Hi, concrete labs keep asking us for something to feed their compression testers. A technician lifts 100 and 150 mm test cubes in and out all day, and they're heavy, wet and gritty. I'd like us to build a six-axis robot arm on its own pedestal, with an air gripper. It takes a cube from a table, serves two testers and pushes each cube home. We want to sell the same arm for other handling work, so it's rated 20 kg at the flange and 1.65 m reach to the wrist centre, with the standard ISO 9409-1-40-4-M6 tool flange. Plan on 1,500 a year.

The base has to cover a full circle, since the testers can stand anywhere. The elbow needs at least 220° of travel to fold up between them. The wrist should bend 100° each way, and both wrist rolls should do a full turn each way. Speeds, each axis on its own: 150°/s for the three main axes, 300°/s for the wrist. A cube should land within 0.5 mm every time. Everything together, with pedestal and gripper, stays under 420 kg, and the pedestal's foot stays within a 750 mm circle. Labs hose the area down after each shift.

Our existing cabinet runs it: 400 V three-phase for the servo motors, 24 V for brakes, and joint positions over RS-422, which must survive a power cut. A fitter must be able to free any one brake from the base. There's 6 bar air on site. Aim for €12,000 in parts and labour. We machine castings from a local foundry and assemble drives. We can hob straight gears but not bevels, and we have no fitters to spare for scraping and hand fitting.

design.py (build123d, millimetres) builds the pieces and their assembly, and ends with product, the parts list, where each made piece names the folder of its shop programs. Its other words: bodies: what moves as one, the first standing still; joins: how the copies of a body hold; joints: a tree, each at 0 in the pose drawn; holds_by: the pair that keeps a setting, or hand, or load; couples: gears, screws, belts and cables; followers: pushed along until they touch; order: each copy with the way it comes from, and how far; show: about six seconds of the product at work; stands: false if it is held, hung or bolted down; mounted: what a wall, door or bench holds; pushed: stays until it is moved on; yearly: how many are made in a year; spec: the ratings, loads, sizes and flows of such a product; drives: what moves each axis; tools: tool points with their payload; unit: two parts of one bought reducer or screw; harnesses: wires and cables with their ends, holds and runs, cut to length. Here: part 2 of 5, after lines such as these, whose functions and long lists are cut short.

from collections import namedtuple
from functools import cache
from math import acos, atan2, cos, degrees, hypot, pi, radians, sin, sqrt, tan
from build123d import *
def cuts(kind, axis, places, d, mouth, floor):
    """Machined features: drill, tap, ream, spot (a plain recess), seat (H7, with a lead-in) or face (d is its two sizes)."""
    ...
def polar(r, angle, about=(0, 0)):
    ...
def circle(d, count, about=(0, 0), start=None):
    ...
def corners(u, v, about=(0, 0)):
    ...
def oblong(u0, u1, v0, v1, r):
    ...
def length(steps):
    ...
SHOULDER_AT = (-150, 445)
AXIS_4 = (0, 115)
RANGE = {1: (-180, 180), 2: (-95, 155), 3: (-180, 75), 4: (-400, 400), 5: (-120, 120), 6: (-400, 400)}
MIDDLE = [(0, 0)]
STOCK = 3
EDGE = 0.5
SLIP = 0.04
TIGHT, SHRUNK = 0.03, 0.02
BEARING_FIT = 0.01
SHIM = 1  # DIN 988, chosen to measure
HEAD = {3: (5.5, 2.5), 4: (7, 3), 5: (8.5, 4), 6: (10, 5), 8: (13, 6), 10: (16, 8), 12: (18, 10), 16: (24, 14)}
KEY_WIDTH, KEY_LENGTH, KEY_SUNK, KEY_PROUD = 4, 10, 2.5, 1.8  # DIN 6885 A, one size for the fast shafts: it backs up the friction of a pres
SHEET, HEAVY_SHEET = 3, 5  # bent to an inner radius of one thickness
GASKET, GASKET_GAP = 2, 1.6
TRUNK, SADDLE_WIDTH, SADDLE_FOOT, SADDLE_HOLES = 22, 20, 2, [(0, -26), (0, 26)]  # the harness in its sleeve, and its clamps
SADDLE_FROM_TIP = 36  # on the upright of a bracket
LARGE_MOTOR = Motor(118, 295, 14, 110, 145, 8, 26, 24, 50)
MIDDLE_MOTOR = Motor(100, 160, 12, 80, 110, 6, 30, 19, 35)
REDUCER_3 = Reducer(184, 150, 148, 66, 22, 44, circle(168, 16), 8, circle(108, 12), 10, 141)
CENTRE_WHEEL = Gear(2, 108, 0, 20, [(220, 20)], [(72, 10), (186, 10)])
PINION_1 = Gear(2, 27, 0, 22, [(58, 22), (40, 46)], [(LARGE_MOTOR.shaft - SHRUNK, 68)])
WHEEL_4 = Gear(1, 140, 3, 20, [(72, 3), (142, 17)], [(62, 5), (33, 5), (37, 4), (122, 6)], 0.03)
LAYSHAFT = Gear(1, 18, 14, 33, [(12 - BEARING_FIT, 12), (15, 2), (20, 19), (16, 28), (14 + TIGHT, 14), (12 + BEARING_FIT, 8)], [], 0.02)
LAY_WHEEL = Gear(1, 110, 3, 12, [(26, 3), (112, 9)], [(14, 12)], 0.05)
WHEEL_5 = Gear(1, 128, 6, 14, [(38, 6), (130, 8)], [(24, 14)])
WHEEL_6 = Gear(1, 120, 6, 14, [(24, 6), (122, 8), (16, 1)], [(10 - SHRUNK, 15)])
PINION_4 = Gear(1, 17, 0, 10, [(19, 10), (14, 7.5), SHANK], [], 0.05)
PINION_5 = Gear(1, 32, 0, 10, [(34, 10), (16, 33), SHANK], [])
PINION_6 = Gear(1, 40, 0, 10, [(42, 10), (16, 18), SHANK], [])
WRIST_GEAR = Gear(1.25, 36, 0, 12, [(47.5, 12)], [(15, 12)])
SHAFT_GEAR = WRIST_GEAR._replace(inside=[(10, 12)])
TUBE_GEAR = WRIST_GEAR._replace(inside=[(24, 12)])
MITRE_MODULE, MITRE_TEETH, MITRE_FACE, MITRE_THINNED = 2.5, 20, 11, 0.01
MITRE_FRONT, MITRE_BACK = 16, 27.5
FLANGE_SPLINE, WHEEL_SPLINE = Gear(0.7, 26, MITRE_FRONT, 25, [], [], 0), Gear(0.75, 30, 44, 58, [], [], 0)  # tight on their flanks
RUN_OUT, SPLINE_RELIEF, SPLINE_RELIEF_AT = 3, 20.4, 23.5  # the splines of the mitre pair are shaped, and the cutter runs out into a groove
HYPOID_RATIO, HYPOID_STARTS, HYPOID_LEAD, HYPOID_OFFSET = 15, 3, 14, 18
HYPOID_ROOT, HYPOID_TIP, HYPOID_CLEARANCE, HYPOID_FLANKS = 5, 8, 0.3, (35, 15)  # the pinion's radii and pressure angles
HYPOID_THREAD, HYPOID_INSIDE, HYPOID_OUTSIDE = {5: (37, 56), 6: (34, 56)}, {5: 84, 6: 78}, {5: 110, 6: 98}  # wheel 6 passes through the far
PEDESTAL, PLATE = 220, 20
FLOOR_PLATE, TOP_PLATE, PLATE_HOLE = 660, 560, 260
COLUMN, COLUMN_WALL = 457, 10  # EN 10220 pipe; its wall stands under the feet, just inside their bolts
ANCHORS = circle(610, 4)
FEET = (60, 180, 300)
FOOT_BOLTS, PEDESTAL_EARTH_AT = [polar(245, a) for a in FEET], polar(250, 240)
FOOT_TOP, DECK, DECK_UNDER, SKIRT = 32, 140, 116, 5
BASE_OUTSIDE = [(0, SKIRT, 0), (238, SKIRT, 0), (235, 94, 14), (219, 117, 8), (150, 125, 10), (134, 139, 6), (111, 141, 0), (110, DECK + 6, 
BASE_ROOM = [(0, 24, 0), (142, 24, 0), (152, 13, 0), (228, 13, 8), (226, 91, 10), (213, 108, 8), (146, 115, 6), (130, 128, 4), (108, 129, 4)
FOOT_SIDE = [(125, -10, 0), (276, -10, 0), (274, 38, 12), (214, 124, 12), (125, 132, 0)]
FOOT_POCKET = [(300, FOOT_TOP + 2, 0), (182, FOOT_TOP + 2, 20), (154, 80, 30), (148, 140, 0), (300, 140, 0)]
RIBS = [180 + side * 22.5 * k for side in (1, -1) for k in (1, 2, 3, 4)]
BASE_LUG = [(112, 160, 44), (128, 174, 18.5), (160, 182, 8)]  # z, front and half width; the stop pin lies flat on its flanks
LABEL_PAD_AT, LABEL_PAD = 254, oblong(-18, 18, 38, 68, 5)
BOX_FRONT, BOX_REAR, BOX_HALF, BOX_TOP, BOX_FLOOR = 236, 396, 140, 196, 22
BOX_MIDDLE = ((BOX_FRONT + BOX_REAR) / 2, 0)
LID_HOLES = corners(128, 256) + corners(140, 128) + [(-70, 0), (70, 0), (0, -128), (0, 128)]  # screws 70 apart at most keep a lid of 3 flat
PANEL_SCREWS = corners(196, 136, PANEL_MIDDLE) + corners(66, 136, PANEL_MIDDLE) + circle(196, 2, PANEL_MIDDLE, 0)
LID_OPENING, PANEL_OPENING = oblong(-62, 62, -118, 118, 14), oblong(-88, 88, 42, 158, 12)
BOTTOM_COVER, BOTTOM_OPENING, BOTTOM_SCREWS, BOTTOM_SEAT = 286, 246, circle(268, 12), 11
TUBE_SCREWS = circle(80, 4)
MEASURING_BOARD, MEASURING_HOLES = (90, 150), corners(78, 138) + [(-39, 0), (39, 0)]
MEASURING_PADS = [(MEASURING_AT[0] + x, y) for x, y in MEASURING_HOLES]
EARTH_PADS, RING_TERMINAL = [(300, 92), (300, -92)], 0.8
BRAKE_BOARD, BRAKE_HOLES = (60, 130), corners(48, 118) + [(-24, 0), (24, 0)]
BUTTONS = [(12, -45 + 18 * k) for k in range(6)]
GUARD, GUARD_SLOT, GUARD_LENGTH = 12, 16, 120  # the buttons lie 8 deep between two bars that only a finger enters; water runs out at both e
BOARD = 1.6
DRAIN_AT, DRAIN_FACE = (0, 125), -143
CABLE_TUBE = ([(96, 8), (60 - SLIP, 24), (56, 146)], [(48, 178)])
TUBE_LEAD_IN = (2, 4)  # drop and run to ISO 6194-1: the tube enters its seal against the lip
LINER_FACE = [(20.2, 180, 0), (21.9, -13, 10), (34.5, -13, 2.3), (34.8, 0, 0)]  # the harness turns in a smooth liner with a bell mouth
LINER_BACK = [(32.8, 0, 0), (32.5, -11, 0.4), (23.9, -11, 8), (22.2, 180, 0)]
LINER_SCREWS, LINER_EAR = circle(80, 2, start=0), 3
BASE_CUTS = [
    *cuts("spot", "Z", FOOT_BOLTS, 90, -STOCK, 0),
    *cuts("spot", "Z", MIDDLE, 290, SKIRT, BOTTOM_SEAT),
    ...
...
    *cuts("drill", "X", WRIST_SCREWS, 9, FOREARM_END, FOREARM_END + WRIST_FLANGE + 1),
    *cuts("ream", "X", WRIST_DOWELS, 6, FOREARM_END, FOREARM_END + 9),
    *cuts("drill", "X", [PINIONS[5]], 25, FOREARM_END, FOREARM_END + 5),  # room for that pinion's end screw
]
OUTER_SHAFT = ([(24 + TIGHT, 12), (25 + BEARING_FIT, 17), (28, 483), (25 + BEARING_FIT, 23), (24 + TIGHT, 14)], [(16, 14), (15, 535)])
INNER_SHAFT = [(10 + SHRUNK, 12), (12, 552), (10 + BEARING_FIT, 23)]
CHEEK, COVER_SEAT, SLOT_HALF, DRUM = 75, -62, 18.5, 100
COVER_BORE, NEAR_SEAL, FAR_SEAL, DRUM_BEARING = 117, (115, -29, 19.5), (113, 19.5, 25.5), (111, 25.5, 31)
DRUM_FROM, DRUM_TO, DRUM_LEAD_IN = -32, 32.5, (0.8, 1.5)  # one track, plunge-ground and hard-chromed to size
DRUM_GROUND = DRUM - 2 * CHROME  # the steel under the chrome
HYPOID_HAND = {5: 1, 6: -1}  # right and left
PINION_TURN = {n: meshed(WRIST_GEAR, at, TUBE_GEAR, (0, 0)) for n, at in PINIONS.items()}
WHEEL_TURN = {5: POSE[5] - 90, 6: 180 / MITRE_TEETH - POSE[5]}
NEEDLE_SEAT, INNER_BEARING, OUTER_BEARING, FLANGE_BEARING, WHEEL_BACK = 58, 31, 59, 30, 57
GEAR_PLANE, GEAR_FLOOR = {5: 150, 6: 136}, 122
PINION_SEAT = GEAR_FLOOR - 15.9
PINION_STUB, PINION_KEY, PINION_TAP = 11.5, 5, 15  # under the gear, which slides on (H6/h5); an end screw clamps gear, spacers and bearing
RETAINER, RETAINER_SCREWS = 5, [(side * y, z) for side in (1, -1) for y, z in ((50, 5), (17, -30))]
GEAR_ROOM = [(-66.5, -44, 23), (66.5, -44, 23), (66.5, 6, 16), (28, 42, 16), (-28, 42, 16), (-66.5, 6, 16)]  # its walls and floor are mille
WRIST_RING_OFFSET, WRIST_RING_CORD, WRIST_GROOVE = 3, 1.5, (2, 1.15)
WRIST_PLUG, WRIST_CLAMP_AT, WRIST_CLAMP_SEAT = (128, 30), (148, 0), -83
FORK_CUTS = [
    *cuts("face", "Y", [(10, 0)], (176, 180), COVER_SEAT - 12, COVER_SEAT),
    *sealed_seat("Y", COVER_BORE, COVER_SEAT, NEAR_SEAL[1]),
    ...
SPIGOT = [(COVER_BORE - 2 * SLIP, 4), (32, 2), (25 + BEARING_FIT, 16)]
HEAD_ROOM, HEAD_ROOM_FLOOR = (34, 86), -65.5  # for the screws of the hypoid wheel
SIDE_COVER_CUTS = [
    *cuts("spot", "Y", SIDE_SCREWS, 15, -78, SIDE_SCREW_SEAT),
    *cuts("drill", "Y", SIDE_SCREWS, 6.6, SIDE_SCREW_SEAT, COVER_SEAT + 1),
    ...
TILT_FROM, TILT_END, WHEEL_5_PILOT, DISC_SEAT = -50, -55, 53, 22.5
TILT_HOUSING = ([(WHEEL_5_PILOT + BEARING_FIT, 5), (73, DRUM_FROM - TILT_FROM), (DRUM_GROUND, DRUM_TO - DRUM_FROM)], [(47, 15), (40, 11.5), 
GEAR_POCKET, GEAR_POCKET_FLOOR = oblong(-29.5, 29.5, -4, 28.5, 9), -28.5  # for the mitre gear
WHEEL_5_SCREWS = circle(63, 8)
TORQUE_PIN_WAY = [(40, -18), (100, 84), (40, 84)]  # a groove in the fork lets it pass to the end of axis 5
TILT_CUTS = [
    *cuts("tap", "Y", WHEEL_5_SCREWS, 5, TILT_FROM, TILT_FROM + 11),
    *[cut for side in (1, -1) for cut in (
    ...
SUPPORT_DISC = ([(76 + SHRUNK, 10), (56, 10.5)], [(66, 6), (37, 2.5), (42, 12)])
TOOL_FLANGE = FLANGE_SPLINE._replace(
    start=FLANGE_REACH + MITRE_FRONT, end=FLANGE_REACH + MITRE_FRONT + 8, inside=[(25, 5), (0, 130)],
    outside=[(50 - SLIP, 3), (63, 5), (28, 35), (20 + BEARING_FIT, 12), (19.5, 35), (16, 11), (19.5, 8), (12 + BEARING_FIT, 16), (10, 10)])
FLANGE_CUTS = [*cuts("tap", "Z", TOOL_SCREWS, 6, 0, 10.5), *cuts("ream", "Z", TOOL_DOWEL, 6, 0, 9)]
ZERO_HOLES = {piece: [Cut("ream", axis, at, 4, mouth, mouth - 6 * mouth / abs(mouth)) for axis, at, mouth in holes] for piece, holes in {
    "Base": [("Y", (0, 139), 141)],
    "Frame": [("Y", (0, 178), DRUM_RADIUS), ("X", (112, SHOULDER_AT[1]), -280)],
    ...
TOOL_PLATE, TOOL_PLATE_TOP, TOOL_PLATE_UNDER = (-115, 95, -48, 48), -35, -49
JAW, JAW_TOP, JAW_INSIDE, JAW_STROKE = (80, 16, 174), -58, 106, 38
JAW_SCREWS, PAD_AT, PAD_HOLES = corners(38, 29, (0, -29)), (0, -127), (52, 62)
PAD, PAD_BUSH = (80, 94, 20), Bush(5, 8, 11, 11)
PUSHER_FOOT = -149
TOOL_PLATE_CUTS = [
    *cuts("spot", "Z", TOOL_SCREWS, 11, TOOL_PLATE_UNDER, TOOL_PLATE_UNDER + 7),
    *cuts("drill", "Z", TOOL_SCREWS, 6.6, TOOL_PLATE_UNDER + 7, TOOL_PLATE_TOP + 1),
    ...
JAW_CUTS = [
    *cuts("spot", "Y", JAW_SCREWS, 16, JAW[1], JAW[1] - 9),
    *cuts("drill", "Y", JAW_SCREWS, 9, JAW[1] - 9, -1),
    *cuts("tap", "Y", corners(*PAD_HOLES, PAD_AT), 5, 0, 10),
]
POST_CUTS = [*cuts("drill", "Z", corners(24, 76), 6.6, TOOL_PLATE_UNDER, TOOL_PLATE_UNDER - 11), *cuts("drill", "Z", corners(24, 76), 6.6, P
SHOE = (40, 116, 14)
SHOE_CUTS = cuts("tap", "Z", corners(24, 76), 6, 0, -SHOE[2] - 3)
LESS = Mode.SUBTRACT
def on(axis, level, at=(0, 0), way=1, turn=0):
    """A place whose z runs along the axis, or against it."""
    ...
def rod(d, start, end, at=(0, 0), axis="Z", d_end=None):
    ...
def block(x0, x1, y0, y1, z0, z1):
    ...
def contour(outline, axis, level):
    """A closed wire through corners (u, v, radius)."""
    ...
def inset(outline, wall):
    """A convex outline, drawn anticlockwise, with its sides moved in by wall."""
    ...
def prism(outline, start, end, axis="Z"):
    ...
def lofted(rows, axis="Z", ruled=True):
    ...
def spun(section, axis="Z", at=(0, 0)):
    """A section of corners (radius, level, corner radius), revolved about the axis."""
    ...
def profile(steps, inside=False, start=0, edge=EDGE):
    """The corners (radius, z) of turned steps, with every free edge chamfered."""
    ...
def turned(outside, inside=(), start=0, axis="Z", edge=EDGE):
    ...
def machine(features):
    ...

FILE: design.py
def keyseat(d, middle, tight=0):
    """A closed seat for a parallel key, on the +x side of a shaft."""
    with BuildPart() as seat:
        with BuildSketch(Plane.YZ.offset(d / 2 - KEY_SUNK)):
            with Locations((0, middle)):
                SlotOverall(KEY_LENGTH, KEY_WIDTH - tight, rotation=90)
        extrude(amount=KEY_WIDTH)
    return seat.part


# ================================================================ Castings
def box_outline(grow):
    return oblong(BOX_FRONT - grow, BOX_REAR + 2 + grow, -BOX_HALF - grow, BOX_HALF + grow, 16)


@cache
def base_outside():
    with BuildPart() as foot:
        add(prism(FOOT_SIDE, -70, 70, "Y"))
        add(prism([(-61, -20), (61, -20), (57, 140), (-57, 140)], 100, 300, "X"), mode=Mode.INTERSECT)
        fillet([e for e in foot.edges() if e.center().Z > SKIRT + 1 and e.center().X > 130], 5)
    with BuildPart() as pocket:
        add(prism(FOOT_POCKET, -70, 70, "Y"))
        add(prism([(-43, 0), (43, 0), (47, 150), (-47, 150)], 100, 310, "X"), mode=Mode.INTERSECT)
        fillet([e for e in pocket.edges() if abs(e.center().Y) > 40 and e.center().Z < 135 and e.center().X < 295], 10)
    rib = lofted([(112, oblong(128, 203, -18, 18, 8)), (126, oblong(130, 197, -12, 12, 4))])
    with BuildPart() as base:
        add(spun(BASE_OUTSIDE))
        add([foot.part.rotate(Axis.Z, a) for a in FEET])
        add(rod(600, -20, SKIRT), mode=LESS)
        add([Rot(0, 0, a) * lofted([(-STOCK, oblong(216, 272, -34, 34, 5)), (SKIRT, oblong(215, 273, -35, 35, 5))]) for a in FEET])
        add([Rot(0, 0, a) * rib for a in RIBS])
        add([Rot(0, 0, a) * pocket.part for a in FEET], mode=LESS)
        add(lofted([(SKIRT, oblong(170, 260, -104, 104, 8)), (116, oblong(170, 260, -101, 101, 8))]))  # cable tunnel
        add(lofted([(SKIRT, box_outline(3.5)), (BOX_TOP + STOCK, box_outline(0))]))
        add(lofted([(z, oblong(front, 245, -half, half, 4)) for z, front, half in BASE_LUG]))
        add(lofted([(z, oblong(DRAIN_FACE - STOCK - k, -116 + k, -half, half, 3)) for z, half, k in ((118, 21, 0.6), (137, 20.5, 0.2), (145, 11, 0))]))  # drain boss
        add(lofted([(122, oblong(-11, 11, 116, 141.5, 3)), (145, oblong(-10, 10, 117, 141, 3))]))  # zero pad of axis 1
        add(Rot(0, 0, LABEL_PAD_AT) * lofted([(232, inset(LABEL_PAD, -3)), (239, LABEL_PAD)], "X"))
    return base.part


@cache
def base_room():
    with BuildPart() as room:
        add(spun(BASE_ROOM))
        add([Rot(0, 0, a) * prism([(300, 0), (168, 0), (168, 30, 8), (142, 74, 8), (118, 84, 8), (118, 130), (300, 130)], -57, 57, "Y") for a in FEET], mode=LESS)
        add(prism(oblong(-90, 90, 14, 106, 10), 150, 270, "X"))
        add(prism(oblong(BOX_FRONT + 7, BOX_REAR - 10, -BOX_HALF + 6, BOX_HALF - 6, 14), 13.5, BOX_TOP - 16))
        add(Pos(*BOX_MIDDLE) * prism(LID_OPENING, 150, BOX_TOP + 8))
        add(prism(PANEL_OPENING, 370, BOX_REAR + 10, "X"))
        add([rod(16, BOX_REAR, BOX_REAR - 15, at, "X", 12) for at in PANEL_SCREWS], mode=LESS)
        add([rod(BOTTOM_OPENING, 0, 30), rod(54, 100, DECK + 10)])
        add([rod(22, 120, 100, polar(184, a), d_end=18) for a in RIBS], mode=LESS)
        add(prism(oblong(-15, 15, DECK_UNDER - STOCK, DECK, 3), -125, -90, "X"), mode=LESS)
        add([rod(18, 10, BOX_FLOOR + STOCK, at, d_end=16) for at in MEASURING_PADS + EARTH_PADS], mode=LESS)
    return room.part


def make_base():
    with BuildPart() as base:
        add(base_outside())
        add(base_room(), mode=LESS)
        machine(BASE_CUTS + ZERO_HOLES["Base"])
    return base.part


@cache
def frame_outside():
    arm_at = lambda angle: Pos(SHOULDER_AT[0], 0, SHOULDER_AT[1]) * Rot(0, -angle, 0)
    face, along = DAMPERS[0][0] + DAMPER[2], DAMPERS[0][1][1]
    with BuildPart() as frame:
        add(spun(DRUM_OUTSIDE))
        add(lofted(NECK, ruled=False))
        fillet(frame.edges(Select.NEW), 14)
        add(lofted([(198, oblong(80, 178, -44, 44, 24)), (214, oblong(74, 190, -56, 56, 20)), (270, oblong(71, 199, -64, 64, 14)), (MOTOR_1_SEAT + STOCK, oblong(71, 199, -64, 64, 14))]))
        add([spun(NOSE, at=STOP_PIN_AT), prism(oblong(-250, -220, 246, 296, 5), 28, 42, "Y")])
        add(spun(BARREL_OUTSIDE, "Y", SHOULDER_AT))
        add([prism(EYE, -2, 16, "Y"), prism(GUSSET, -2, 16, "Y")])
        add(prism(EYE_HOLE, -5, 20, "Y"), mode=LESS)
        add(lofted([(560, oblong(-176, -120, -3, 72, 8)), (588, oblong(-172, -124, -2, 66, 6))]))  # calibration pad
        add(prism([(-135, 560, 0), (-118, 606, 8), (-84, 628, 12), (-62, 604, 10), (-78, 540, 0)], 76, 104, "Y"))  # zero mark of axis 2
        add(prism(oblong(-286, -270, 436, 458, 4), -2, 22, "Y"))
        add(Rot(0, 0, 244) * lofted([(x, [(-38 - g, 207, 3), (-22, 193 - g, 3), (22, 193 - g, 3), (38 + g, 207, 3), (22, 221 + g, 3), (-22, 221 + g, 3)]) for x, g in ((126, 5), (141, 0))], "X"))
        add([rod(44, -110, -145, DRUM_PLUG, "Y", 36), rod(48, 100, FRAME_BRACKET_SEAT + STOCK, FRAME_BRACKET_AT, "Y", 42), rod(20, -104, DRUM_SCREW_SEAT, DRUM_SCREW, "Y", 14)])
        add(lofted([(z, oblong(-62, half, -half, half, half - 1)) for z, half in ((280, 43), (COLLAR_TOP, 35))]))  # collar
        add(arm_at(RANGE[2][1] + 2) * prism(oblong(-face - 30, -face, along - 44, along + 10, 6), 70, 180, "Y"))  # damper lugs
        add(arm_at(RANGE[2][0] - 2) * prism([(face, 140, 4), (face, 180, 4), (face + 40, 180, 10), (face + 110, 119, 4), (face + 70, 90, 4)], along - 12, along + 18))
        add(spun(BOWL, "Y", SHOULDER_AT), mode=LESS)
        add([rod(160, MOTOR_2_SEAT + 4, MOTOR_2_SEAT - STOCK, SHOULDER_AT, "Y", 158), *[rod(29, MOTOR_2_SEAT + 4, BOWL_PLUG_SEAT - STOCK, at, "Y", 25) for at in BOWL_PLUGS]])
        add([rod(32, MOTOR_2_SEAT + 4, BOWL_PLUG_SEAT - STOCK, BOWL_DRAIN, "Y", 28), rod(28, 256, FILLER_SEAT + STOCK, FILLER_AT, d_end=23)])
        add([rod(22, 282, DRUM_POST_SEAT, DRUM_POST_AT, d_end=18), rod(16, -56, POD_POST_SEAT, POD_POST_AT, "Y", 13)])
    return frame.part


@cache
def frame_room():
    with BuildPart() as room:
        add(spun(DRUM_ROOM))
        add(spun([(0, 215, 0), (38, 215, 6), (42, 280, 0), (52, 288, 0), (52, 310, 0), (0, 310, 0)], at=MOTOR_1_AT))
        add(spun(BARREL_ROOM, "Y", SHOULDER_AT))
        add([rod(24, 44, 57, at, "Y", 20) for at in circle(LARGE_MOTOR.holes, 4, SHOULDER_AT)], mode=LESS)
        add(Pos(*STOP_PIN_AT) * prism(inset(STOP_PIN_POCKET, STOCK), 205, STOP_PIN_ROOF + STOCK))
        add([prism(pocket, depth, 140, "Y") for depth, pocket in NECK_POCKETS])
    return room.part


def make_frame():
    with BuildPart() as frame:
        add(frame_outside())
        add(frame_room(), mode=LESS)
        add(Pos(*STOP_PIN_AT) * prism(STOP_PIN_POCKET, STOP_PIN_MOUTH - 1, STOP_PIN_ROOF), mode=LESS)
        machine(FRAME_CUTS + FILLER_CUTS + FRAME_JIG_CUTS + ZERO_HOLES["Frame"])
    return frame.part


def arm_section(half, inner, wall=0):
    """Widest at the parting, with draft toward both faces."""
    w, r = half - wall, 20 - wall
    return [(w, ARM_PARTING, 0), (w - 1.5, ARM_OUTER - wall, r), (1.5 - w, ARM_OUTER - wall, r), (-w, ARM_PARTING, 0), (1.5 - w, inner + wall, r), (w - 1.5, inner + wall, r)]


@cache
def lower_arm_outside():
    with BuildPart() as arm:
        add(lofted([(z, arm_section(half, inner)) for z, half, inner in ARM_ROWS], ruled=False))
        add([rod(ARM_RELIEF, 90, 130, HUBS[0], "Y", ARM_RELIEF - 6), rod(208, 90, 152, HUBS[1], "Y", 204)], mode=LESS)
        for at, r, inner, web in zip(HUBS, (107, 96), (128, 150), (HUB_2_WEB, HUB_3_WEB)):
            add(spun([(0, inner, 0), (r - 1, inner, 3), (r, ARM_PARTING, 0), (r - 1.5, ARM_OUTER + 2, r - 89), (0, ARM_OUTER + 2, 0)], "Y", at))
            add(spun([(0, web + STOCK, 0), (71, web + STOCK, 4), (72.5, 220, 0), (0, 220, 0)], "Y", at), mode=LESS)
        add([lofted([(y, oblong(-38 - k, 38 + k, z - 12 - k, z + 12 + k, 6)) for y, k in ((206, 1), (SADDLE_SEAT + STOCK, 0))], "Y") for z in SADDLES_AT])
        add(rod(22, 206, SADDLE_SEAT + STOCK, ARM_EARTH_AT, "Y", 20))
        add([rod(17, 132, 126, at, "Y", 13) for at in ARM_BOSSES])
        add(lofted([(132, ARM_MARK), (124, inset(ARM_MARK, 1))], "Y"))
        for half, (y, z) in DAMPERS:
            add(lofted([(level, oblong(-half - 3.5 + k, half + 3.5 - k, z - 26 + k, z + 26 - k, 4)) for level, k in ((y - 30, 1), (ARM_PARTING, 0), (y + 30, 1))], "Y") - rod(210, 90, 170, HUBS[1], "Y", 205))
    return arm.part


@cache
def lower_arm_room():
    with BuildPart() as room:
        add(lofted([(z, arm_section(half, inner, ARM_WALL)) for z, half, inner in ARM_ROWS], ruled=False))
        add([block(-120, 120, 80, 220, -1, 102), rod(224, 80, 220, HUBS[1], "Y")], mode=LESS)
        add(rod(ARM_RELIEF + 2 * ARM_WALL, 80, 140, HUBS[0], "Y"), mode=LESS)
        add(prism(ARM_WINDOW, 85, 130, "Y"))
        add([prism(window, 190, 222, "Y") for window in CABLE_WINDOWS])
    return room.part


def make_lower_arm():
    with BuildPart() as arm:
        add(lower_arm_outside())
        add(lower_arm_room(), mode=LESS)
        machine(ARM_CUTS + ZERO_HOLES["Lower arm"])
    return arm.part


def bulge_section(near, far, bottom, top):
    shelf = (top - bottom) / 5
    return [(far, top, 8), (near + 0.7 * shelf, top, 6), (near, top - shelf, 6), (near, bottom + shelf / 2, 6), (near + shelf / 2, bottom, 6), (far, bottom, 0.75 * shelf)]


@cache
def elbow_housing_outside():
    bulge, rim = bulge_section(*BULGE_ROWS[0][1:]), COVER_JOINT + STOCK
    with BuildPart() as housing:
        add(prism(HOUSING_OUTLINE, CASE_JOINT - STOCK, rim, "X"))
        for start, top in BULGE_STEPS:
            add(lofted([(x, [(min(y + k, 0), z, r) for y, z, r in bulge]) for x, k in ((start, 30), (start + 14, 6), (start + 22, 0), (rim, 0))], "X") & block(-90, 0, -120, -60, -130, top))
        add([rod(15, rim, -52, at, "X", 13) for at in COVER_SCREWS])
        add([rod(26, -80, -93, at, "Y", 20) for at in LOAD_BOSSES])
        add(prism(BOSS_OUTLINE, 62, BOSS_FACE + STOCK, "Y"))
    return housing.part


@cache
def elbow_housing_room():
    with BuildPart() as room:
        add(prism(inset(HOUSING_OUTLINE, 6), BULKHEAD_REAR + STOCK, 0, "X"))
        add(prism(inset(bulge_section(*BULGE_ROWS[0][1:]), 8), -46, 0, "X"))
        add([rod(17, 1, -60, at, "X") for at in COVER_SCREWS] + [prism(BOSS_OUTLINE, 62, 100, "Y")], mode=LESS)
        add([rod(20, -84, -77, at, "Y", 16) for at in LOAD_BOSSES], mode=LESS)
        add(prism(MOTOR_3_POCKET, -103, -80, "Y"))
        add([prism(oblong(-53, 53, -53, 53, r), start, stop, "Y") for r, start, stop in ((20, -88, 40), (13, 40, MOTOR_3_SEAT + 1))])
        add(rod(134, 58, 100, axis="Y") - block(-70, -51, 50, MOTOR_3_SEAT + 1, -70, 70))
        add(gear_room(BULKHEAD_FRONT, CASE_JOINT - 8) - rod(38, -60, -95, AXIS_4, "X", 36) - prism(BOSS_BACKING, -95, -60, "X"))
    return room.part


def gear_room(floor, mouth):
    with BuildPart() as room:
        add(lofted([(floor, inset(CASE_OUTLINE, 9)), (mouth, inset(CASE_OUTLINE, 8))], "X"))
        add([rod(24 if at in CASE_SCREWS else 22, floor, mouth, at, "X") for at in CASE_SCREWS + CASE_DOWELS], mode=LESS)
    return room.part


def make_elbow_housing():
    with BuildPart() as housing:
        add(elbow_housing_outside())
        add(elbow_housing_room(), mode=LESS)
        add(prism(RIM_FACE, COVER_JOINT, COVER_JOINT + STOCK, "X"), mode=LESS)
        machine(HOUSING_CUTS)
    return housing.part


def screw_niches(wall):
    niche = prism(oblong(-9.5 - wall, 30, -12 - wall, 12 + wall, 9.4 + wall), -150, CASE_SCREW_SEAT - 2 + wall)
    return [on("X", 0, (y, z), turn=90 if y == 0 else -90 if z < 0 else 0 if y > 0 else 180) * niche for y, z in NICHE_SCREWS]


@cache
def gear_case_outside():
    with BuildPart() as case:
        add(prism(CASE_OUTLINE, CASE_FRONT, CASE_JOINT + STOCK, "X"))
        fillet(case.faces().sort_by(Axis.X)[0].edges(), 9)
        add(spun([(0, NOSE_END - STOCK, 0), (68, NOSE_END - STOCK, 0), (70, CASE_FRONT - 13, 34), (83, CASE_FRONT + 4, 0), (0, CASE_FRONT + 4, 0)], "X", AXIS_4))
        add(spun([(0, OIL_WAY_END - STOCK, 0), (19, OIL_WAY_END - STOCK, 7), (22, CASE_FRONT - 7, 18), (28, CASE_FRONT + 4, 0), (0, CASE_FRONT + 4, 0)], "X", OIL_WAY))
        add(prism([(-50, 34, 0), (-28, 70, 0), (-48, 84, 0), (-66, 50, 0)], NOSE_END + 6, CASE_FRONT + 2, "X"))
        add(rod(46, CASE_FRONT + 2, -149, LAYSHAFT_AT, "X", 38))
        add(prism(LUG, NOSE_END + 2, NOSE_END + 30, "X"))
        add(prism([(-230, 60), (-230, -10), (-138, -28), (-138, 60)], -42, -32, "Y"))
        add(rod(46, 55, ELBOW_BRACKET_SEAT, ELBOW_BRACKET_AT, "Y", 40))
        add([lofted(STOP_LUG, "Y"), rod(15, -38, LUG_SCREW_SEAT, LUG_SCREW, "Y", 13)])
        add(screw_niches(0), mode=LESS)
    return case.part


@cache
def gear_case_room():
    with BuildPart() as room:
        add(gear_room(CASE_FLOOR, CASE_JOINT + 8))
        add(screw_niches(5), mode=LESS)
        add(block(CASE_FLOOR, CASE_JOINT + 8, ELBOW_HALF - 12, ELBOW_HALF, 70, 180), mode=LESS)  # a thicker wall under the stop lug
        add(rod(22, CASE_FLOOR + 2, OIL_WAY_END + 14, OIL_WAY, "X", 20))
        add([rod(26, ELBOW_TOP - 18, ELBOW_TOP, TOOL_CLAMP_AT), rod(29, CASE_FLOOR, CASE_FLOOR + 9, SPARE_HOLE, "X")], mode=LESS)
        add(spun([(0, -270, 0), (47, -270, 0), (47, -225, 0), (44, -225, 0), (44, -214, 0), (56, -208, 5), (56, -177, 5), (40, -171, 0), (40, -160, 0), (42, -160, 0), (42, LOCKNUT_AT + STOCK, 0), (49, LOCKNUT_AT + STOCK, 0), (49, -120, 0), (0, -120, 0)], "X", AXIS_4))
    return room.part


def make_gear_case():
    with BuildPart() as case:
        add(gear_case_outside())
        add(gear_case_room(), mode=LESS)
        machine(CASE_CUTS + SPARE_CUTS + ZERO_HOLES["Gear case"])
    return case.part


def cover_body(wall, start):
    """The hood over the wrist motors and the bulge over motor 3."""
    def stations(rows):
        return [start] + [row[0] - wall * (k + 2) / len(rows) for k, row in enumerate(rows[1:])]

    with BuildPart() as body:
        add(lofted([(x, inset(oblong(-half, half, 10, top, r), wall)) for x, (_, half, top, r) in zip(stations(HOOD_ROWS), HOOD_ROWS)], "X"))
        add(lofted([(x, inset(bulge_section(*row[1:]), wall)) for x, row in zip(stations(BULGE_ROWS), BULGE_ROWS)], "X"))
    return body.part


@cache
def rear_cover_outside():
    with BuildPart() as cover:
        add(cover_body(0, COVER_RIM - STOCK))
        add([lofted([(x, oblong(y - half, y + half, top - deep, top, 1.5)) for x, half, top, deep in ((76, 10, 234.8, 3.6), (170, 8, 233, 9), (172, 6, 227, 4))], "X") for y in HOOD_RIDGES])
        add([rod(15, COVER_RIM - STOCK, COVER_RIM + COVER_EAR + 1, at, "X") for at in COVER_SCREWS])
        add([rod(19, COVER_RIM + COVER_EAR, 40, at, "X", 8) for at in COVER_SCREWS], mode=LESS)
    return cover.part


def round_boss(gap, start):
    r = BOSS / 2 + gap
    return [(start, -r, 0), (r, -r, r - 1), (r, r, r - 1), (start, r, 0)]


@cache
def rear_cover_room():
    with BuildPart() as room:
        add(cover_body(5, COVER_JOINT - 8))
        add([rod(30, COVER_JOINT - 9, 46, at, "X", 17) for at in COVER_SCREWS], mode=LESS)
        add(prism(round_boss(FOAM_GAP, COVER_JOINT - 8), 58, 100, "Y"))
    return room.part


def make_rear_cover():
    with BuildPart() as cover:
        add(rear_cover_outside())
        add(rear_cover_room(), mode=LESS)
        machine(COVER_CUTS)
    return cover.part


@cache
def forearm_outside():
    with BuildPart() as forearm:
        add(prism(WRIST_OUTLINE, FOREARM_END - STOCK, FOREARM_END + WRIST_FLANGE + 2, "X"))
        fillet(forearm.faces().sort_by(Axis.X)[-1].edges(), 6)
        add(spun(FOREARM_OUTSIDE, "X"))
        add([rod(17, FOREARM_END + WRIST_FLANGE, FOREARM_END + 60, at, "X") for at in WRIST_SCREWS], mode=LESS)
        for side in (1, -1):  # flats for the name plates
            add(on("Y", side * 44.5, (-440, 0), side) * Rot(0, -2, 0) * lofted([(-12, oblong(-122, 112, -27, 27, 20)), (2.5, oblong(-114, 104, -19, 19, 14))]))
    return forearm.part

def make_forearm():
    with BuildPart() as forearm:
        add(forearm_outside())
        add([block(NOSE_END - 1, 0, -80, 80, -80, 80), block(-700, FOREARM_END, -80, 80, -80, 80)], mode=LESS)
        add(spun([(0, NOSE_END - 1), (JOURNAL[0][0] / 2, NOSE_END - 1), *profile(JOURNAL, start=NOSE_END - 1)[2:], (0, TUBE_END)], "X"))
        add(spun(FOREARM_ROOM, "X"), mode=LESS)
        machine(FOREARM_SEATS + FOREARM_CUTS + ZERO_HOLES["Forearm"])
    return forearm.part


def cheek(r, level):
    """The outline of the wrist's side cover."""
    top, tail = polar(r, 76), (r + 18, r - 24)
    with BuildSketch(Plane.XZ.offset(-level)) as outline:
        with BuildLine():
            ThreePointArc(top, (-r, 0), (top[0], -top[1]))
            FilletPolyline(top, tail, (tail[0], -tail[1]), (top[0], -top[1]), radius=r - 59)
        make_face()
    return outline.sketch.face()


@cache
def wrist_fork_outside():
    with BuildPart() as fork:
        loft([cheek(CHEEK, COVER_SEAT - STOCK), cheek(CHEEK + 0.5, -10)])
        add(spun([(0, -20, 0), (74, -20, 0), (72, 28, 12), (59, 66, 8), (34, 68, 3), (31, 77, 4), (0, 77, 0)], "Y"))
        add(lofted([(20, oblong(-56, 58, -56, 56, 20)), (90, oblong(-63, 66, -58, 58, 30)), (112, oblong(-74, 74, -61, 61, 41)), (WRIST_FACE + STOCK, WRIST_OUTLINE)], "X"))
        add(rod(25, -70, WRIST_CLAMP_SEAT - 2, WRIST_CLAMP_AT, "Y", 23))
    return fork.part


@cache
def wrist_fork_room():
    with BuildPart() as room:
        add(spun([(0, -80, 0), (54.5, -80, 0), (54.5, 16, 0), (50, 16, 0), (50, 33, 0), (52.5, 36, 0), (52.5, 60, 2), (26, 60, 0), (23, 57, 0), (0, 57, 0)], "Y"))
        add(prism([(0, 0), (44, 34), (72, 84), (-90, 90), (-90, -90), (72, -84), (44, -34)], -SLOT_HALF, SLOT_HALF, "Y"))
        add([prism([(36, side * 66), (67, side * 47, 4), (90, side * 84), (36, side * 84)], -33, 33, "Y") for side in (1, -1)])  # room for the flange
        add(prism(TORQUE_PIN_WAY, -11, 11, "Y"))
        add(prism(inset(GEAR_ROOM, STOCK), GEAR_FLOOR + STOCK, WRIST_FACE + 10, "X"))
        add([prism(oblong(-36, 36, 4, 32, 10), 80, GEAR_FLOOR + STOCK + 2, "X"), prism(oblong(-18, 18, -38, 20, 10), 74, 100, "X")])
    return room.part


def make_wrist_fork():
    wide, deep = WRIST_GROOVE
    outer, inner = [prism(inset(GEAR_ROOM, side * wide / 2 - WRIST_RING_OFFSET), WRIST_FACE - deep, WRIST_FACE + 1, "X") for side in (-1, 1)]
    with BuildPart() as fork:
        add(wrist_fork_outside())
        add(wrist_fork_room(), mode=LESS)
        add(prism(GEAR_ROOM, GEAR_FLOOR, WRIST_FACE + STOCK, "X"), mode=LESS)
        machine(FORK_CUTS + ZERO_HOLES["Wrist fork"])
        add(outer - inner, mode=LESS)
    return fork.part


@cache
def side_cover_outside():
    with BuildPart() as cover:
        loft([cheek(CHEEK, COVER_SEAT + STOCK), cheek(CHEEK - 0.5, -71), cheek(CHEEK - 4, -75)], ruled=True)
        add(spun([(0, -74, 0), (58, -74, 0), (38, -77, 0), (34, -80, 3), (0, -80, 0)], "Y"))
        add(rod(COVER_BORE + 7, COVER_SEAT, COVER_SEAT + SPIGOT[0][1] + STOCK, axis="Y", d_end=COVER_BORE + 5))
        add(rod(39, COVER_SEAT, COVER_SEAT + length(SPIGOT) + STOCK, axis="Y", d_end=35))
    return cover.part


def make_side_cover():
    with BuildPart() as cover:
        add(side_cover_outside())
        add(block(-100, 100, COVER_SEAT, 0, -100, 100), mode=LESS)
        add(spun([(0, COVER_SEAT), (SPIGOT[0][0] / 2, COVER_SEAT), *profile(SPIGOT, start=COVER_SEAT)[2:], (0, COVER_SEAT + length(SPIGOT))], "Y"))
        add(rod(HEAD_ROOM[1], HEAD_ROOM_FLOOR, 0, axis="Y") - rod(HEAD_ROOM[0], HEAD_ROOM_FLOOR, 0, axis="Y"), mode=LESS)
        machine(SIDE_COVER_CUTS)
    return cover.part


# ================================================================ Gears and shafts
def tooth_half(module, teeth, r, backlash):
    """Half the angle that an involute tooth of 20 degrees takes at radius r."""
    involute = lambda a: tan(a) - a
    base = module * teeth / 2 * cos(radians(20))
    return degrees((pi / 2 - backlash / module) / teeth + involute(radians(20)) - involute(acos(min(1, base / r))))


def toothed(gear):
    """The outline of a gear's or spline's teeth, where they start."""
    m, z = gear.module, gear.teeth
    radii = [m * (z / 2 + k) for k in (-1.25, -0.55, 0.25, 1.05)]
    flanks = [[Vector(*polar(r, 360 * k / z + side * tooth_half(m, z, r, gear.thinned)), gear.start) for r in radii[::-side]] for k in range(z) for side in (-1, 1)]
    edges = []
    for k, (a, b, c, d) in enumerate(flanks):
        edges.append(Edge.make_line(flanks[k - 1][-1], a))
        if z > 60:
            edges.append(Edge.make_three_point_arc(a, (b, c)[k % 2 == 0], d))
        else:
            edges += [Edge.make_three_point_arc(a, b, c), Edge.make_line(c, d)] if k % 2 else [Edge.make_line(a, b), Edge.make_three_point_arc(b, c, d)]
    return Wire(edges)


def spline(gear):
    return Solid.extrude(Face(toothed(gear)), (0, 0, gear.end - gear.start))


def spur(gear, keyway=None, features=()):
    with BuildPart() as wheel:
        add(turned(gear.outside, gear.inside))
        extrude(Face(Wire.make_circle(gear.module * (gear.teeth / 2 + 2), Plane.XY.offset(gear.start)), [toothed(gear)]), gear.end - gear.start, dir=(0, 0, 1), mode=LESS)
        if keyway:
            add(block(0, gear.inside[0][0] / 2 + keyway[1], -keyway[0] / 2, keyway[0] / 2, -1, length(gear.outside) + 1), mode=LESS)
        machine(features)
    return wheel.part


KEYWAY, MOTOR_KEYWAY = (KEY_WIDTH, KEY_PROUD), (8, 3.3)
CENTRE_WHEEL_CUTS = cuts("drill", "Z", CENTRE_WHEEL_SCREWS, 6.6, 0, 11)
WHEEL_4_CUTS = cuts("drill", "Z", WHEEL_4_SCREWS, 5.5, 14, 4)
WRIST_GEAR_CUTS = cuts("drill", "Z", circle(28, 2), 4, 0, 13)  # a pin spanner holds the gear while its end screw is tightened, and draws it off


def make_centre_wheel():
    return spur(CENTRE_WHEEL, features=CENTRE_WHEEL_CUTS)


def make_pinion_1():
    return spur(PINION_1, MOTOR_KEYWAY)


def make_wheel_4():
    return spur(WHEEL_4, features=WHEEL_4_CUTS)


def make_lay_wheel():
    return spur(LAY_WHEEL, KEYWAY)


def make_wheel_5():
    return spur(WHEEL_5, KEYWAY)


def make_wheel_6():
    return spur(WHEEL_6, KEYWAY)


def make_pinion_4():
    return spur(PINION_4)


def make_pinion_5():
    return spur(PINION_5)


def make_pinion_6():
    return spur(PINION_6)


def make_wrist_gear():
    return spur(WRIST_GEAR, KEYWAY, WRIST_GEAR_CUTS)


def make_shaft_gear():
    return spur(SHAFT_GEAR, KEYWAY)


def make_tube_gear():
    return spur(TUBE_GEAR, KEYWAY)


KEYS = {"Layshaft": [(14, 68)], "Outer shaft": [(24, 6.5), (24, 542)], "Inner shaft": [(10, 6.5), (10, 571)]}


def keyed(shaft, keys):
    with BuildPart() as piece:
        add(shaft)
        add([keyseat(*key) for key in keys], mode=LESS)
    return piece.part


def make_layshaft():
    return keyed(spur(LAYSHAFT), KEYS["Layshaft"])


def make_outer_shaft():
    return keyed(turned(*OUTER_SHAFT), KEYS["Outer shaft"])


def make_inner_shaft():
    return keyed(turned(INNER_SHAFT), KEYS["Inner shaft"])


def make_tool_flange():
    return spur(TOOL_FLANGE, features=FLANGE_CUTS + ZERO_HOLES["Tool flange"])


def mitre_flank():
    """Points of one flank of the gap on +x, from root to tip, in the plane that touches the back cone."""
    cone, line = MITRE_MODULE * MITRE_TEETH / sqrt(2), []
    for height, share in ((-1.25, 0.35), (-1.17, 0.75), (-1, 1), (-0.55, 1), (-0.2, 1), (0.2, 1), (0.6, 1), (1, 1), (1.3, 1)):
        r = cone + height * MITRE_MODULE
        angle = share * (180 / MITRE_TEETH - sqrt(2) * tooth_half(MITRE_MODULE, MITRE_TEETH * sqrt(2), r, MITRE_THINNED))
        p = Vector(*polar(r / sqrt(2), angle), (2 * cone - r) / sqrt(2))
        line.append(p * (cone * sqrt(2) / (p.X + p.Z)))
    return line


def mitre(shank):
    """A mitre gear with the steps of its shank behind it; the cone's apex is the origin."""
    pitch, tip = MITRE_MODULE * MITRE_TEETH / 2, MITRE_MODULE / sqrt(2)
    toe, rim = 1 - MITRE_FACE / (pitch * sqrt(2)), 2 * pitch - MITRE_BACK
    head = [(0, MITRE_FRONT), (12.5, MITRE_FRONT), (13, MITRE_BACK * toe), (rim * toe, MITRE_BACK * toe), ((pitch + tip) * toe, (pitch - tip) * toe), (pitch + tip, pitch - tip), (rim, MITRE_BACK), (shank[0][0] / 2, MITRE_BACK)]
    gap = mitre_flank() + [Vector(p.X, -p.Y, p.Z) for p in mitre_flank()[::-1]]
    with BuildPart() as gear:
        add(spun([*head, *profile(shank, start=MITRE_BACK)[2:], (0, MITRE_BACK + length(shank))]))
        with PolarLocations(0, MITRE_TEETH):
            add(Solid.make_loft([Wire.make_polygon([p * f for p in gap]) for f in (toe - 0.03, 1.1)], True), mode=LESS)
    return gear.part


def make_mitre_gear():
    """Its hub is the rear journal of axis 6."""
    with BuildPart() as gear:
        add(mitre([(27, FLANGE_BEARING - SHIM - MITRE_BACK), (20 + BEARING_FIT, 12)]))
        add([spline(FLANGE_SPLINE._replace(thinned=SHRUNK)), turned([(20.6, 1.5)], start=MITRE_FRONT - 1), rod(12, MITRE_FRONT, DRUM / 2)], mode=LESS)
        add(spun([(0, SPLINE_RELIEF_AT, 0), *[(SPLINE_RELIEF / 2, SPLINE_RELIEF_AT + z, r) for z, r in ((0, 0.2), (RUN_OUT, 1.2))], (0, SPLINE_RELIEF_AT + RUN_OUT, 0)]), mode=LESS)
    return gear.part


def make_mitre_pinion():
    with BuildPart() as pinion:
        add(mitre([(32, INNER_BEARING - SHIM - MITRE_BACK), (25 + BEARING_FIT, 13.7), (20 + BEARING_FIT, 27)]))
        add(spline(WHEEL_SPLINE._replace(start=WHEEL_SPLINE.start + RUN_OUT, end=WHEEL_SPLINE.end - 1, thinned=-SHRUNK)))
    return pinion.part


def thread_flank(side, r):
    """How far along the hypoid pinion a flank lies from its thread's middle, at radius r; side is -1 or 1."""
    return side * (HYPOID_LEAD / HYPOID_STARTS / 4 + ((HYPOID_ROOT + HYPOID_TIP) / 2 - r) * tan(radians(HYPOID_FLANKS[side > 0])))


def make_hypoid_pinion(n):
    """Along z, from the wrist's centre."""
    (start, end), hand, edges = HYPOID_THREAD[n], HYPOID_HAND[n], []
    spot, stub = lambda r, angle: Vector(*polar(r, hand * angle), start), GEAR_PLANE[n] + PINION_STUB
    radii = (HYPOID_ROOT, 5.75, 6.5, 7.25, HYPOID_TIP)
    flanks = [[(r, 360 * (k / HYPOID_STARTS - thread_flank(side, r) / HYPOID_LEAD)) for r in radii[::side]] for k in range(HYPOID_STARTS + 1) for side in (1, -1)]
    for flank, following in zip(flanks[:-2], flanks[1:]):
        (r, a), (_, b) = flank[-1], following[0]
        edges += [Edge.make_spline([spot(*p) for p in flank]), Edge.make_three_point_arc(spot(r, a), spot(r, (a + b) / 2), spot(r, b))]
    with BuildPart() as pinion:
        add(turned([(18, PINION_SEAT - SHIM - 7 - end), (21, 7), (15 + BEARING_FIT, GEAR_FLOOR - PINION_SEAT), (15, stub - GEAR_FLOOR + SHIM)], start=end))
        add(Solid.extrude_linear_with_rotation(Face(Wire(edges)), (0, 0, start), (0, 0, end + 1 - start), hand * 360 * (end + 1 - start) / HYPOID_LEAD))
        add([keyseat(15, GEAR_PLANE[n] + PINION_KEY, SHRUNK), rod(6, stub, stub - PINION_TAP)], mode=LESS)
    return pinion.part


def hypoid_gap(n, depth):
    """The outline that one thread of a left-hand pinion sweeps out of its wheel, at a depth from the pinion's axis."""
    def swept(side, r, across):
        x = sqrt(r ** 2 - (HYPOID_OFFSET + across) ** 2)
        lead = x - HYPOID_THREAD[n][0] - thread_flank(side, hypot(across, depth))
        return degrees(atan2(HYPOID_OFFSET + across, x)) + (360 * lead / HYPOID_LEAD - degrees(atan2(across, depth))) / HYPOID_RATIO

    chord = sqrt(max(HYPOID_TIP ** 2 - depth ** 2, 4))
    radii = [HYPOID_INSIDE[n] / 2 + out for out in (-1, 2, 6, 10, 14)]
    return [[polar(r, side * min(side * swept(side, r, chord * k / 10) for k in range(-10, 11))) for r in radii[::side]] for side in (1, -1)]


def make_hypoid_wheel(n):
    """Along z, from the wrist's centre."""
    axis, hand, tips, roots = abs(PINIONS[n][0]), HYPOID_HAND[n], HYPOID_ROOT + HYPOID_CLEARANCE, HYPOID_TIP + HYPOID_CLEARANCE
    face, sections = axis + tips, []
    for depth in (tips - 0.1, (tips + roots) / 2, roots):
        a, b = [[Vector(x, -hand * y, axis + depth) for x, y in flank] for flank in hypoid_gap(n, depth)]
        sections.append(Wire([Edge.make_spline(a), Edge.make_line(a[-1], b[0]), Edge.make_spline(b), Edge.make_line(b[-1], a[0])]))
    with BuildPart() as wheel:
        add(turned([(HYPOID_OUTSIDE[n], WHEEL_BACK - face)], [(HYPOID_INSIDE[n], -TILT_FROM - face), (WHEEL_5_PILOT if n == 5 else 30, WHEEL_BACK + TILT_FROM)], face))
        if n == 5:
            add([rod(5.5, 40, 60, at) for at in WHEEL_5_SCREWS], mode=LESS)
        else:
            add(turned([(38, WHEEL_SPLINE.end - WHEEL_SPLINE.start)], start=WHEEL_SPLINE.start))
            add(spline(WHEEL_SPLINE), mode=LESS)
        with PolarLocations(0, HYPOID_STARTS * HYPOID_RATIO, -WHEEL_TURN[n] - (PINION_TURN[n] + 90 * (1 + hand)) / HYPOID_RATIO):
            add(Solid.make_loft(sections, True), mode=LESS)
    return wheel.part


# ================================================================ Turned and milled pieces
def finished(blank, features=()):
    with BuildPart() as piece:
        add(blank)
        machine(features)
    return piece.part


CABLE_TUBE_CUTS = cuts("drill", "Z", TUBE_SCREWS, 5.5, 0, 9) + cuts("tap", "Z", LINER_SCREWS, 5, 0, 10)
STOP_PIN_CUTS = cuts("drill", "X", [(0, STOP_PIN_EYE)], PIVOT_SCREW[1][0] + 0.2, STOP_PIN[1][0] / 2, -STOP_PIN[1][0] / 2 - 1)
MOTOR_FLANGE_CUTS = [
    *cuts("drill", "Y", BOSS_SCREWS, 9, MOTOR_3_SEAT + 40, BOSS_FACE - 1),
    *cuts("tap", "Y", [at for at in REDUCER_3.case_holes if at not in BOSS_SCREWS], 8, MOTOR_3_SEAT + 40, MOTOR_3_SEAT + 19),
    *cuts("tap", "Y", circle(MIDDLE_MOTOR.holes, 4), 6, MOTOR_3_SEAT, MOTOR_3_SEAT + 9.5),
]
FLANGE_PLUG_CUTS = [cut for side in (1, -1) for cut in (
    *cuts("spot", "Z", [FLANGE_PLUG_AT], 18, side * (FLANGE_PLUG_SEAT + 2), side * FLANGE_PLUG_SEAT),
    *cuts("tap", "Z", [FLANGE_PLUG_AT], 10, side * FLANGE_PLUG_SEAT, side * (FLANGE_PLUG_SEAT - 23)))]


def cable_tube_profile():
    """The cable tube's outside, with a lead-in for the seal's lip at its upper end."""
    r, top, (drop, run) = CABLE_TUBE[0][-1][0] / 2, length(CABLE_TUBE[0]), TUBE_LEAD_IN
    return profile(CABLE_TUBE[0])[:-2] + [(r, top - run), (r - drop, top)]


def make_cable_tube():
    return finished(spun(cable_tube_profile() + profile(CABLE_TUBE[1], True)[::-1]), CABLE_TUBE_CUTS)


def make_tube_liner():
    with BuildPart() as liner:
        with BuildSketch():
            SlotOverall(96, 16)
            Circle(LINER_BACK[0][0] + 1, mode=LESS)
            with Locations(*LINER_SCREWS):
                Circle(2.75, mode=LESS)
        extrude(amount=-LINER_EAR)
        add(spun(LINER_FACE + LINER_BACK))
    return liner.part


def make_stop_pin():
    return finished(turned(STOP_PIN), STOP_PIN_CUTS)


def make_motor_flange():
    return finished(turned(*MOTOR_FLANGE, MOTOR_3_SEAT, "Y"), MOTOR_FLANGE_CUTS + FLANGE_PLUG_CUTS + ZERO_HOLES["Motor flange"])


def drum_profile(stock=0):
    """The tilt housing's outside, with a long lead-in for a seal's lip at each end of the track."""
    r, (drop, run) = DRUM_GROUND / 2, DRUM_LEAD_IN
    run *= 1 + stock / drop
    return profile(TILT_HOUSING[0], start=TILT_END)[:-4] + [(r - drop, DRUM_FROM), (r + stock, DRUM_FROM + run), (r + stock, DRUM_TO - run), (r - drop, DRUM_TO)]


def make_tilt_housing():
    return finished(spun(drum_profile() + profile(TILT_HOUSING[1], True, TILT_END)[::-1], "Y") - prism(GEAR_POCKET, GEAR_POCKET_FLOOR, DISC_SEAT + 1, "Y"), TILT_CUTS + ZERO_HOLES["Tilt housing"])


def make_support_disc():
    return finished(turned(*SUPPORT_DISC))


TOOL_PLATE_OUTLINE = oblong(*TOOL_PLATE, 4)
JAW_OUTLINE = [(JAW[0] / 2, 0, 6), (-JAW[0] / 2, 0, 6), (-JAW[0] / 2, -JAW[2], 2), (JAW[0] / 2, -JAW[2], 2)]
SHOE_OUTLINE = oblong(-SHOE[0] / 2, SHOE[0] / 2, -SHOE[1] / 2, SHOE[1] / 2, 2)


def make_tool_plate():
    return finished(prism(TOOL_PLATE_OUTLINE, TOOL_PLATE_UNDER, TOOL_PLATE_TOP), TOOL_PLATE_CUTS)


def make_jaw():
    return finished(prism(JAW_OUTLINE, 0, JAW[1], "Y"), JAW_CUTS)


def post_outline(web=22):
    half = [(48, PUSHER_FOOT, 1), (48, PUSHER_FOOT + 6, 1), (web, PUSHER_FOOT + 6, 9), (web, TOOL_PLATE_UNDER - 10, 9), (48, TOOL_PLATE_UNDER - 10, 1), (48, TOOL_PLATE_UNDER, 1)]
    return half + [(-y, z, r) for y, z, r in half[::-1]]


def make_pusher_post():
    return finished(prism(post_outline(), -SHOE[0] / 2, SHOE[0] / 2, "X"), POST_CUTS)


def make_pusher_shoe():
    return finished(prism(SHOE_OUTLINE, -SHOE[2], 0), SHOE_CUTS)


def rubber_block(sizes, corner, draft, bush, places):
    across, along, high = sizes
    with BuildPart() as rubber:
        with BuildSketch():
            RectangleRounded(across, along, corner)
        extrude(amount=high, taper=draft)
        fillet(rubber.faces().sort_by(Axis.Z)[-1].edges(), corner // 2)
        for at in places:
            add([rod(bush.d, 0, bush.web, at), rod(bush.collar + 1, bush.web, high, at, d_end=bush.collar + 2)], mode=LESS)
    return rubber.part


def make_damper():
    return rubber_block(DAMPER, 7, 6, DAMPER_BUSH, MIDDLE)


def make_jaw_pad():
    with BuildPart() as pad:
        add(rubber_block(PAD, 5, 3, PAD_BUSH, corners(*PAD_HOLES)))
        add([rod(3, 0, PAD[2], (side * PAD[0] / 2, 0), d_end=5) for side in (1, -1)], mode=LESS)  # notches mark the middle
    return pad.part


# ================================================================ Plate and sheet
def plate(outline, thickness, holes=(), windows=()):
    """A flat piece: outline is a diameter or corners, holes are (diameter, places)."""
    with BuildPart() as sheet:
        with BuildSketch():
            add(Face(contour(outline, "Z", 0))) if isinstance(outline, list) else Circle(outline / 2)
            for d, places in holes:
                with Locations(*places):
                    Circle(d / 2, mode=LESS)
            for window in windows:
                add(Face(contour(window, "Z", 0)), mode=LESS)
        extrude(amount=thickness, dir=(0, 0, 1))
    return sheet.part


def angle(sizes, features=()):
    """A bent bracket: its foot lies on z = 0, its upright on the -x side of x = 0."""
    t = sizes.thickness
    side = [(sizes.foot, 0, 0), (sizes.foot, t, 0), (0, t, t), (0, sizes.rise, 0), (-t, sizes.rise, 0), (-t, 0, 2 * t)]
    return finished(prism(side, -sizes.width / 2, sizes.width / 2, "Y"), [*cuts("drill", "Z", sizes.holes, 6.6, t, -1), *features])


def saddle_taps(sizes):
    return cuts("tap", "X", [(0, sizes.rise - SADDLE_FROM_TIP + z) for _, z in SADDLE_HOLES], 6, -sizes.thickness, 3)


TOP_PLATE_CUTS = cuts("tap", "Z", FOOT_BOLTS, 16, PLATE, -5) + cuts("tap", "Z", [PEDESTAL_EARTH_AT], 8, PLATE, -3)
LID_OUTLINE, PANEL_OUTLINE = oblong(-78, 78, -138, 138, 14), oblong(-108, 108, 22, 178, 10)
POWER_HOLES = (103, 32)  # heavy-duty connector, size 16B
POWER_SOCKET_AT, SIGNAL_SOCKET_AT, AIR_INLETS, BATTERY_AT, PANEL_EARTH_AT = (0, 132), (-60, 90), [(68, 100), (44, 92)], (56, 62), (-72, 146)
USER_SOCKET_AT = (0, 84)  # for the gripper's switch


def make_floor_plate():
    return plate(FLOOR_PLATE, PLATE, [(PLATE_HOLE, MIDDLE), (20, ANCHORS)])


def make_top_plate():
    return finished(plate(TOP_PLATE, PLATE, [(PLATE_HOLE, MIDDLE)]), TOP_PLATE_CUTS)


def make_column():
    return plate(COLUMN, PEDESTAL - 2 * PLATE, [(COLUMN - 2 * COLUMN_WALL, MIDDLE)])


def make_bottom_cover():
    return plate(BOTTOM_COVER, SHEET, [(5.5, BOTTOM_SCREWS)])


def make_bottom_gasket():
    return plate(BOTTOM_COVER, GASKET, [(5.5, BOTTOM_SCREWS), (BOTTOM_OPENING, MIDDLE)])


def make_box_lid():
    return plate(LID_OUTLINE, SHEET, [(5.5, LID_HOLES), (10, BUTTONS)])


def make_lid_gasket():
    return plate(LID_OUTLINE, GASKET, [(5.5, LID_HOLES)], [LID_OPENING])


def make_panel_gasket():
    return plate(PANEL_OUTLINE, GASKET, [(5.5, PANEL_SCREWS)], [PANEL_OPENING])


def make_connector_plate():
    u, v = POWER_SOCKET_AT
    holes = [(5.5, PANEL_SCREWS + [PANEL_EARTH_AT]), (20.5, [SIGNAL_SOCKET_AT]), (12.5, AIR_INLETS + [USER_SOCKET_AT]), (4.5, circle(40, 2, BATTERY_AT, 0) + corners(*POWER_HOLES, POWER_SOCKET_AT))]
    return plate(PANEL_OUTLINE, SHEET, holes, [oblong(u - 43, u + 43, v - 18, v + 18, 3)])


def make_hub_cap():
    return plate(CAP, SHEET, [(5.5, CAP_SCREWS)])


def make_button_guard():
    half = GUARD_LENGTH / 2
    return plate([(half, GUARD, 8), (-half, GUARD, 8), (-half, 0, 0), (half, 0, 0)], HEAVY_SHEET)


def make_bearing_retainer():
    return plate([(59, 12, 8), (-59, 12, 8), (-59, -38, 18), (59, -38, 18)], RETAINER, [(6.6, RETAINER_SCREWS), (28, PINIONS.values())])


def make_strap_bracket():
    return angle(STRAP_BRACKET)


def make_loop_bracket():
    return angle(LOOP_BRACKET, saddle_taps(LOOP_BRACKET))


def make_elbow_bracket():
    return angle(ELBOW_BRACKET, saddle_taps(ELBOW_BRACKET))


def make_inner_bracket():
    return angle(INNER_BRACKET)


def make_cable_tray():
    t, (high, low), (window, web_reach, foot_reach) = SHEET, TRAY_SIDE, TRAY_WINDOW
    half = [(TRAY_HALF, 0, 2 * t), (TRAY_HALF, high, 0), (TRAY_HALF - t, high, 0), (TRAY_HALF - t, t, t)]
    with BuildPart() as foot:
        add(prism([(TRAY_RELIEF, 0, 0), (TRAY_RELIEF, t, 0), (0, t, t), (0, TRAY_FOOT, 0), (-t, TRAY_FOOT, 0), (-t, 0, 2 * t)], -TRAY_FOOT_HALF, TRAY_FOOT_HALF, "Y"))
        fillet(foot.edges().filter_by(Axis.X).group_by(Axis.Z)[-1], 2 * t)
    with BuildPart() as tray:
        add(prism(half + [(-y, z, r) for y, z, r in half[::-1]], TRAY_RELIEF, TRAY_LENGTH, "X"))
        add(prism([(TRAY_RELIEF, 0, 0), (TRAY_LENGTH, 0, 0), (TRAY_LENGTH, low, t), (TRAY_RELIEF, high, t)], -TRAY_HALF, TRAY_HALF, "Y"), mode=Mode.INTERSECT)
        add(foot.part)
        add(block(-t, web_reach, -window, window, 0, foot_reach), mode=LESS)
        machine(cuts("drill", "X", TRAY_HOLES, 6.6, 0, -t - 1) + TRAY_CUTS)
    return tray.part


def make_cover_gasket():
    hood, bulge = oblong(-ELBOW_HALF, ELBOW_HALF, 10, ELBOW_TOP, 30), bulge_section(*BULGE_ROWS[0][1:])
    with BuildPart() as gasket:
        add([prism(outline, 0, GASKET) for outline in (hood, bulge)])
        add([prism(inset(outline, 5), 0, GASKET) for outline in (hood, bulge)], mode=LESS)
        add([rod(15, 0, GASKET, at) for at in COVER_SCREWS])
        add([rod(5.5, 0, GASKET, at) for at in COVER_SCREWS] + [block(58, 100, -BOSS / 2 - FOAM, BOSS / 2 + FOAM, 0, GASKET)], mode=LESS)
    return gasket.part


def make_measurement_board():
    u, v = MEASURING_BOARD
    return plate(oblong(-u / 2, u / 2, -v / 2, v / 2, 0), BOARD, [(3.2, MEASURING_HOLES)])


def make_brake_board():
    u, v = BRAKE_BOARD
    return plate(oblong(-u / 2, u / 2, -v / 2, v / 2, 0), BOARD, [(3.2, BRAKE_HOLES)])


# ================================================================ Bought pieces
def hexagon(across, start, end):
    return prism(circle(across / cos(radians(30)), 6), start, end)


def ring(bore, outside, width, start=0, edge=0.3):
    return turned([(outside, width)], [(bore, width)], start, edge=edge)


def o_ring_groove(d, middle):
    return rod(d + 2, middle - 1.4, middle + 1.4) - rod(d - 3.2, middle - 2, middle + 2)


def make_screw(d, long):
    head, key = HEAD[d]
    with BuildPart() as screw:
        add(spun([(0, -long), (d / 2 - 0.5, -long), (d / 2, 0.5 - long), (d / 2, 0), (head / 2, 0), (head / 2, 0.9 * d), (0.45 * head, d), (0, d)]))
        add(hexagon(key, 0.45 * d, d), mode=LESS)
    return screw.part


def make_button_screw(d, long):
    head, high = 1.75 * d, 0.55 * d
    with BuildPart() as screw:
        with BuildSketch(Plane.XZ):
            with BuildLine():
                Polyline((0.36 * d, high), (0, high), (0, -long), (d / 2 - 0.5, -long), (d / 2, 0.5 - long), (d / 2, 0), (head / 2, 0), (head / 2, 0.15 * high))
                RadiusArc((0.36 * d, high), (head / 2, 0.15 * high), d)
            make_face()
        revolve()
        add(hexagon(0.625 * d, 0.4 * high, high), mode=LESS)
    return screw.part


def make_shoulder_screw(steps):
    with BuildPart() as screw:
        add(turned([(d - SLIP * (k == 1), run) for k, (d, run) in enumerate(steps)], start=-length(steps[:2])))
        add(hexagon(steps[1][0] / 2, 3 / 8 * steps[2][1], steps[2][1]), mode=LESS)
    return screw.part


def make_diamond_pin(d, long, shank):
    """Its shank is pressed in; its head slides in, bears on two lands, and is free along x."""
    pressed, head = (d + (TIGHT if d > 8 else SHRUNK)) / 2, (d - SLIP) / 2
    with BuildPart() as pin:
        add(spun([(0, 0), (pressed - EDGE, 0), (pressed, EDGE), (pressed, shank), (head, shank), (head, long - EDGE), (head - EDGE, long), (0, long)], "Z"))
        add(rod(2 * d, shank, long) - prism([(0.4 * d, 0), (0, 0.75 * d), (-0.4 * d, 0), (0, -0.75 * d)], shank, long), mode=LESS)
    return pin.part


def make_plug(d, head, high, long=10):
    with BuildPart() as plug:
        add(turned([(d, long), (head, high)], start=-long, edge=1))
        add(hexagon(d / 2, high / 3, high), mode=LESS)
    return plug.part

def make_nut(d, across, high):
    return finished(hexagon(across, 0, high) - rod(d, 0, high))


def make_locknut(d, outside, high):
    with BuildPart() as nut:
        add(turned([(d + 0.6 * (outside - d), 1), (outside, high - 1)], [(d, high)], edge=0.3))
        with PolarLocations(outside / 2, 4):
            Box(4, 4 + d // 20, 3 * high, mode=LESS)
    return nut.part


def make_key():
    return finished(keyseat(2 * KEY_SUNK, 0))


def make_bearing_ring(bore, outside, width, outer, grooved):
    """Where they run in a groove, the rings hold each other along the axis."""
    race, cage = bore + 0.32 * (outside - bore), (bore + 0.66 * (outside - bore), 0.6)
    pitch, ball = (bore + outside) / 4, 0.14 * (outside - bore)
    with BuildPart() as piece:
        if outer:
            add(turned([(outside, width)], [cage, (race + 0.4, width - 2 * cage[1]), cage], edge=0.3))
        else:
            add(ring(bore, race, width, edge=min(EDGE, (race - bore) / 5)))
        if grooved:
            with Locations((0, 0, width / 2)):
                Torus(pitch, ball - 0.1 * outer, mode=Mode.ADD if outer else LESS)
    return piece.part
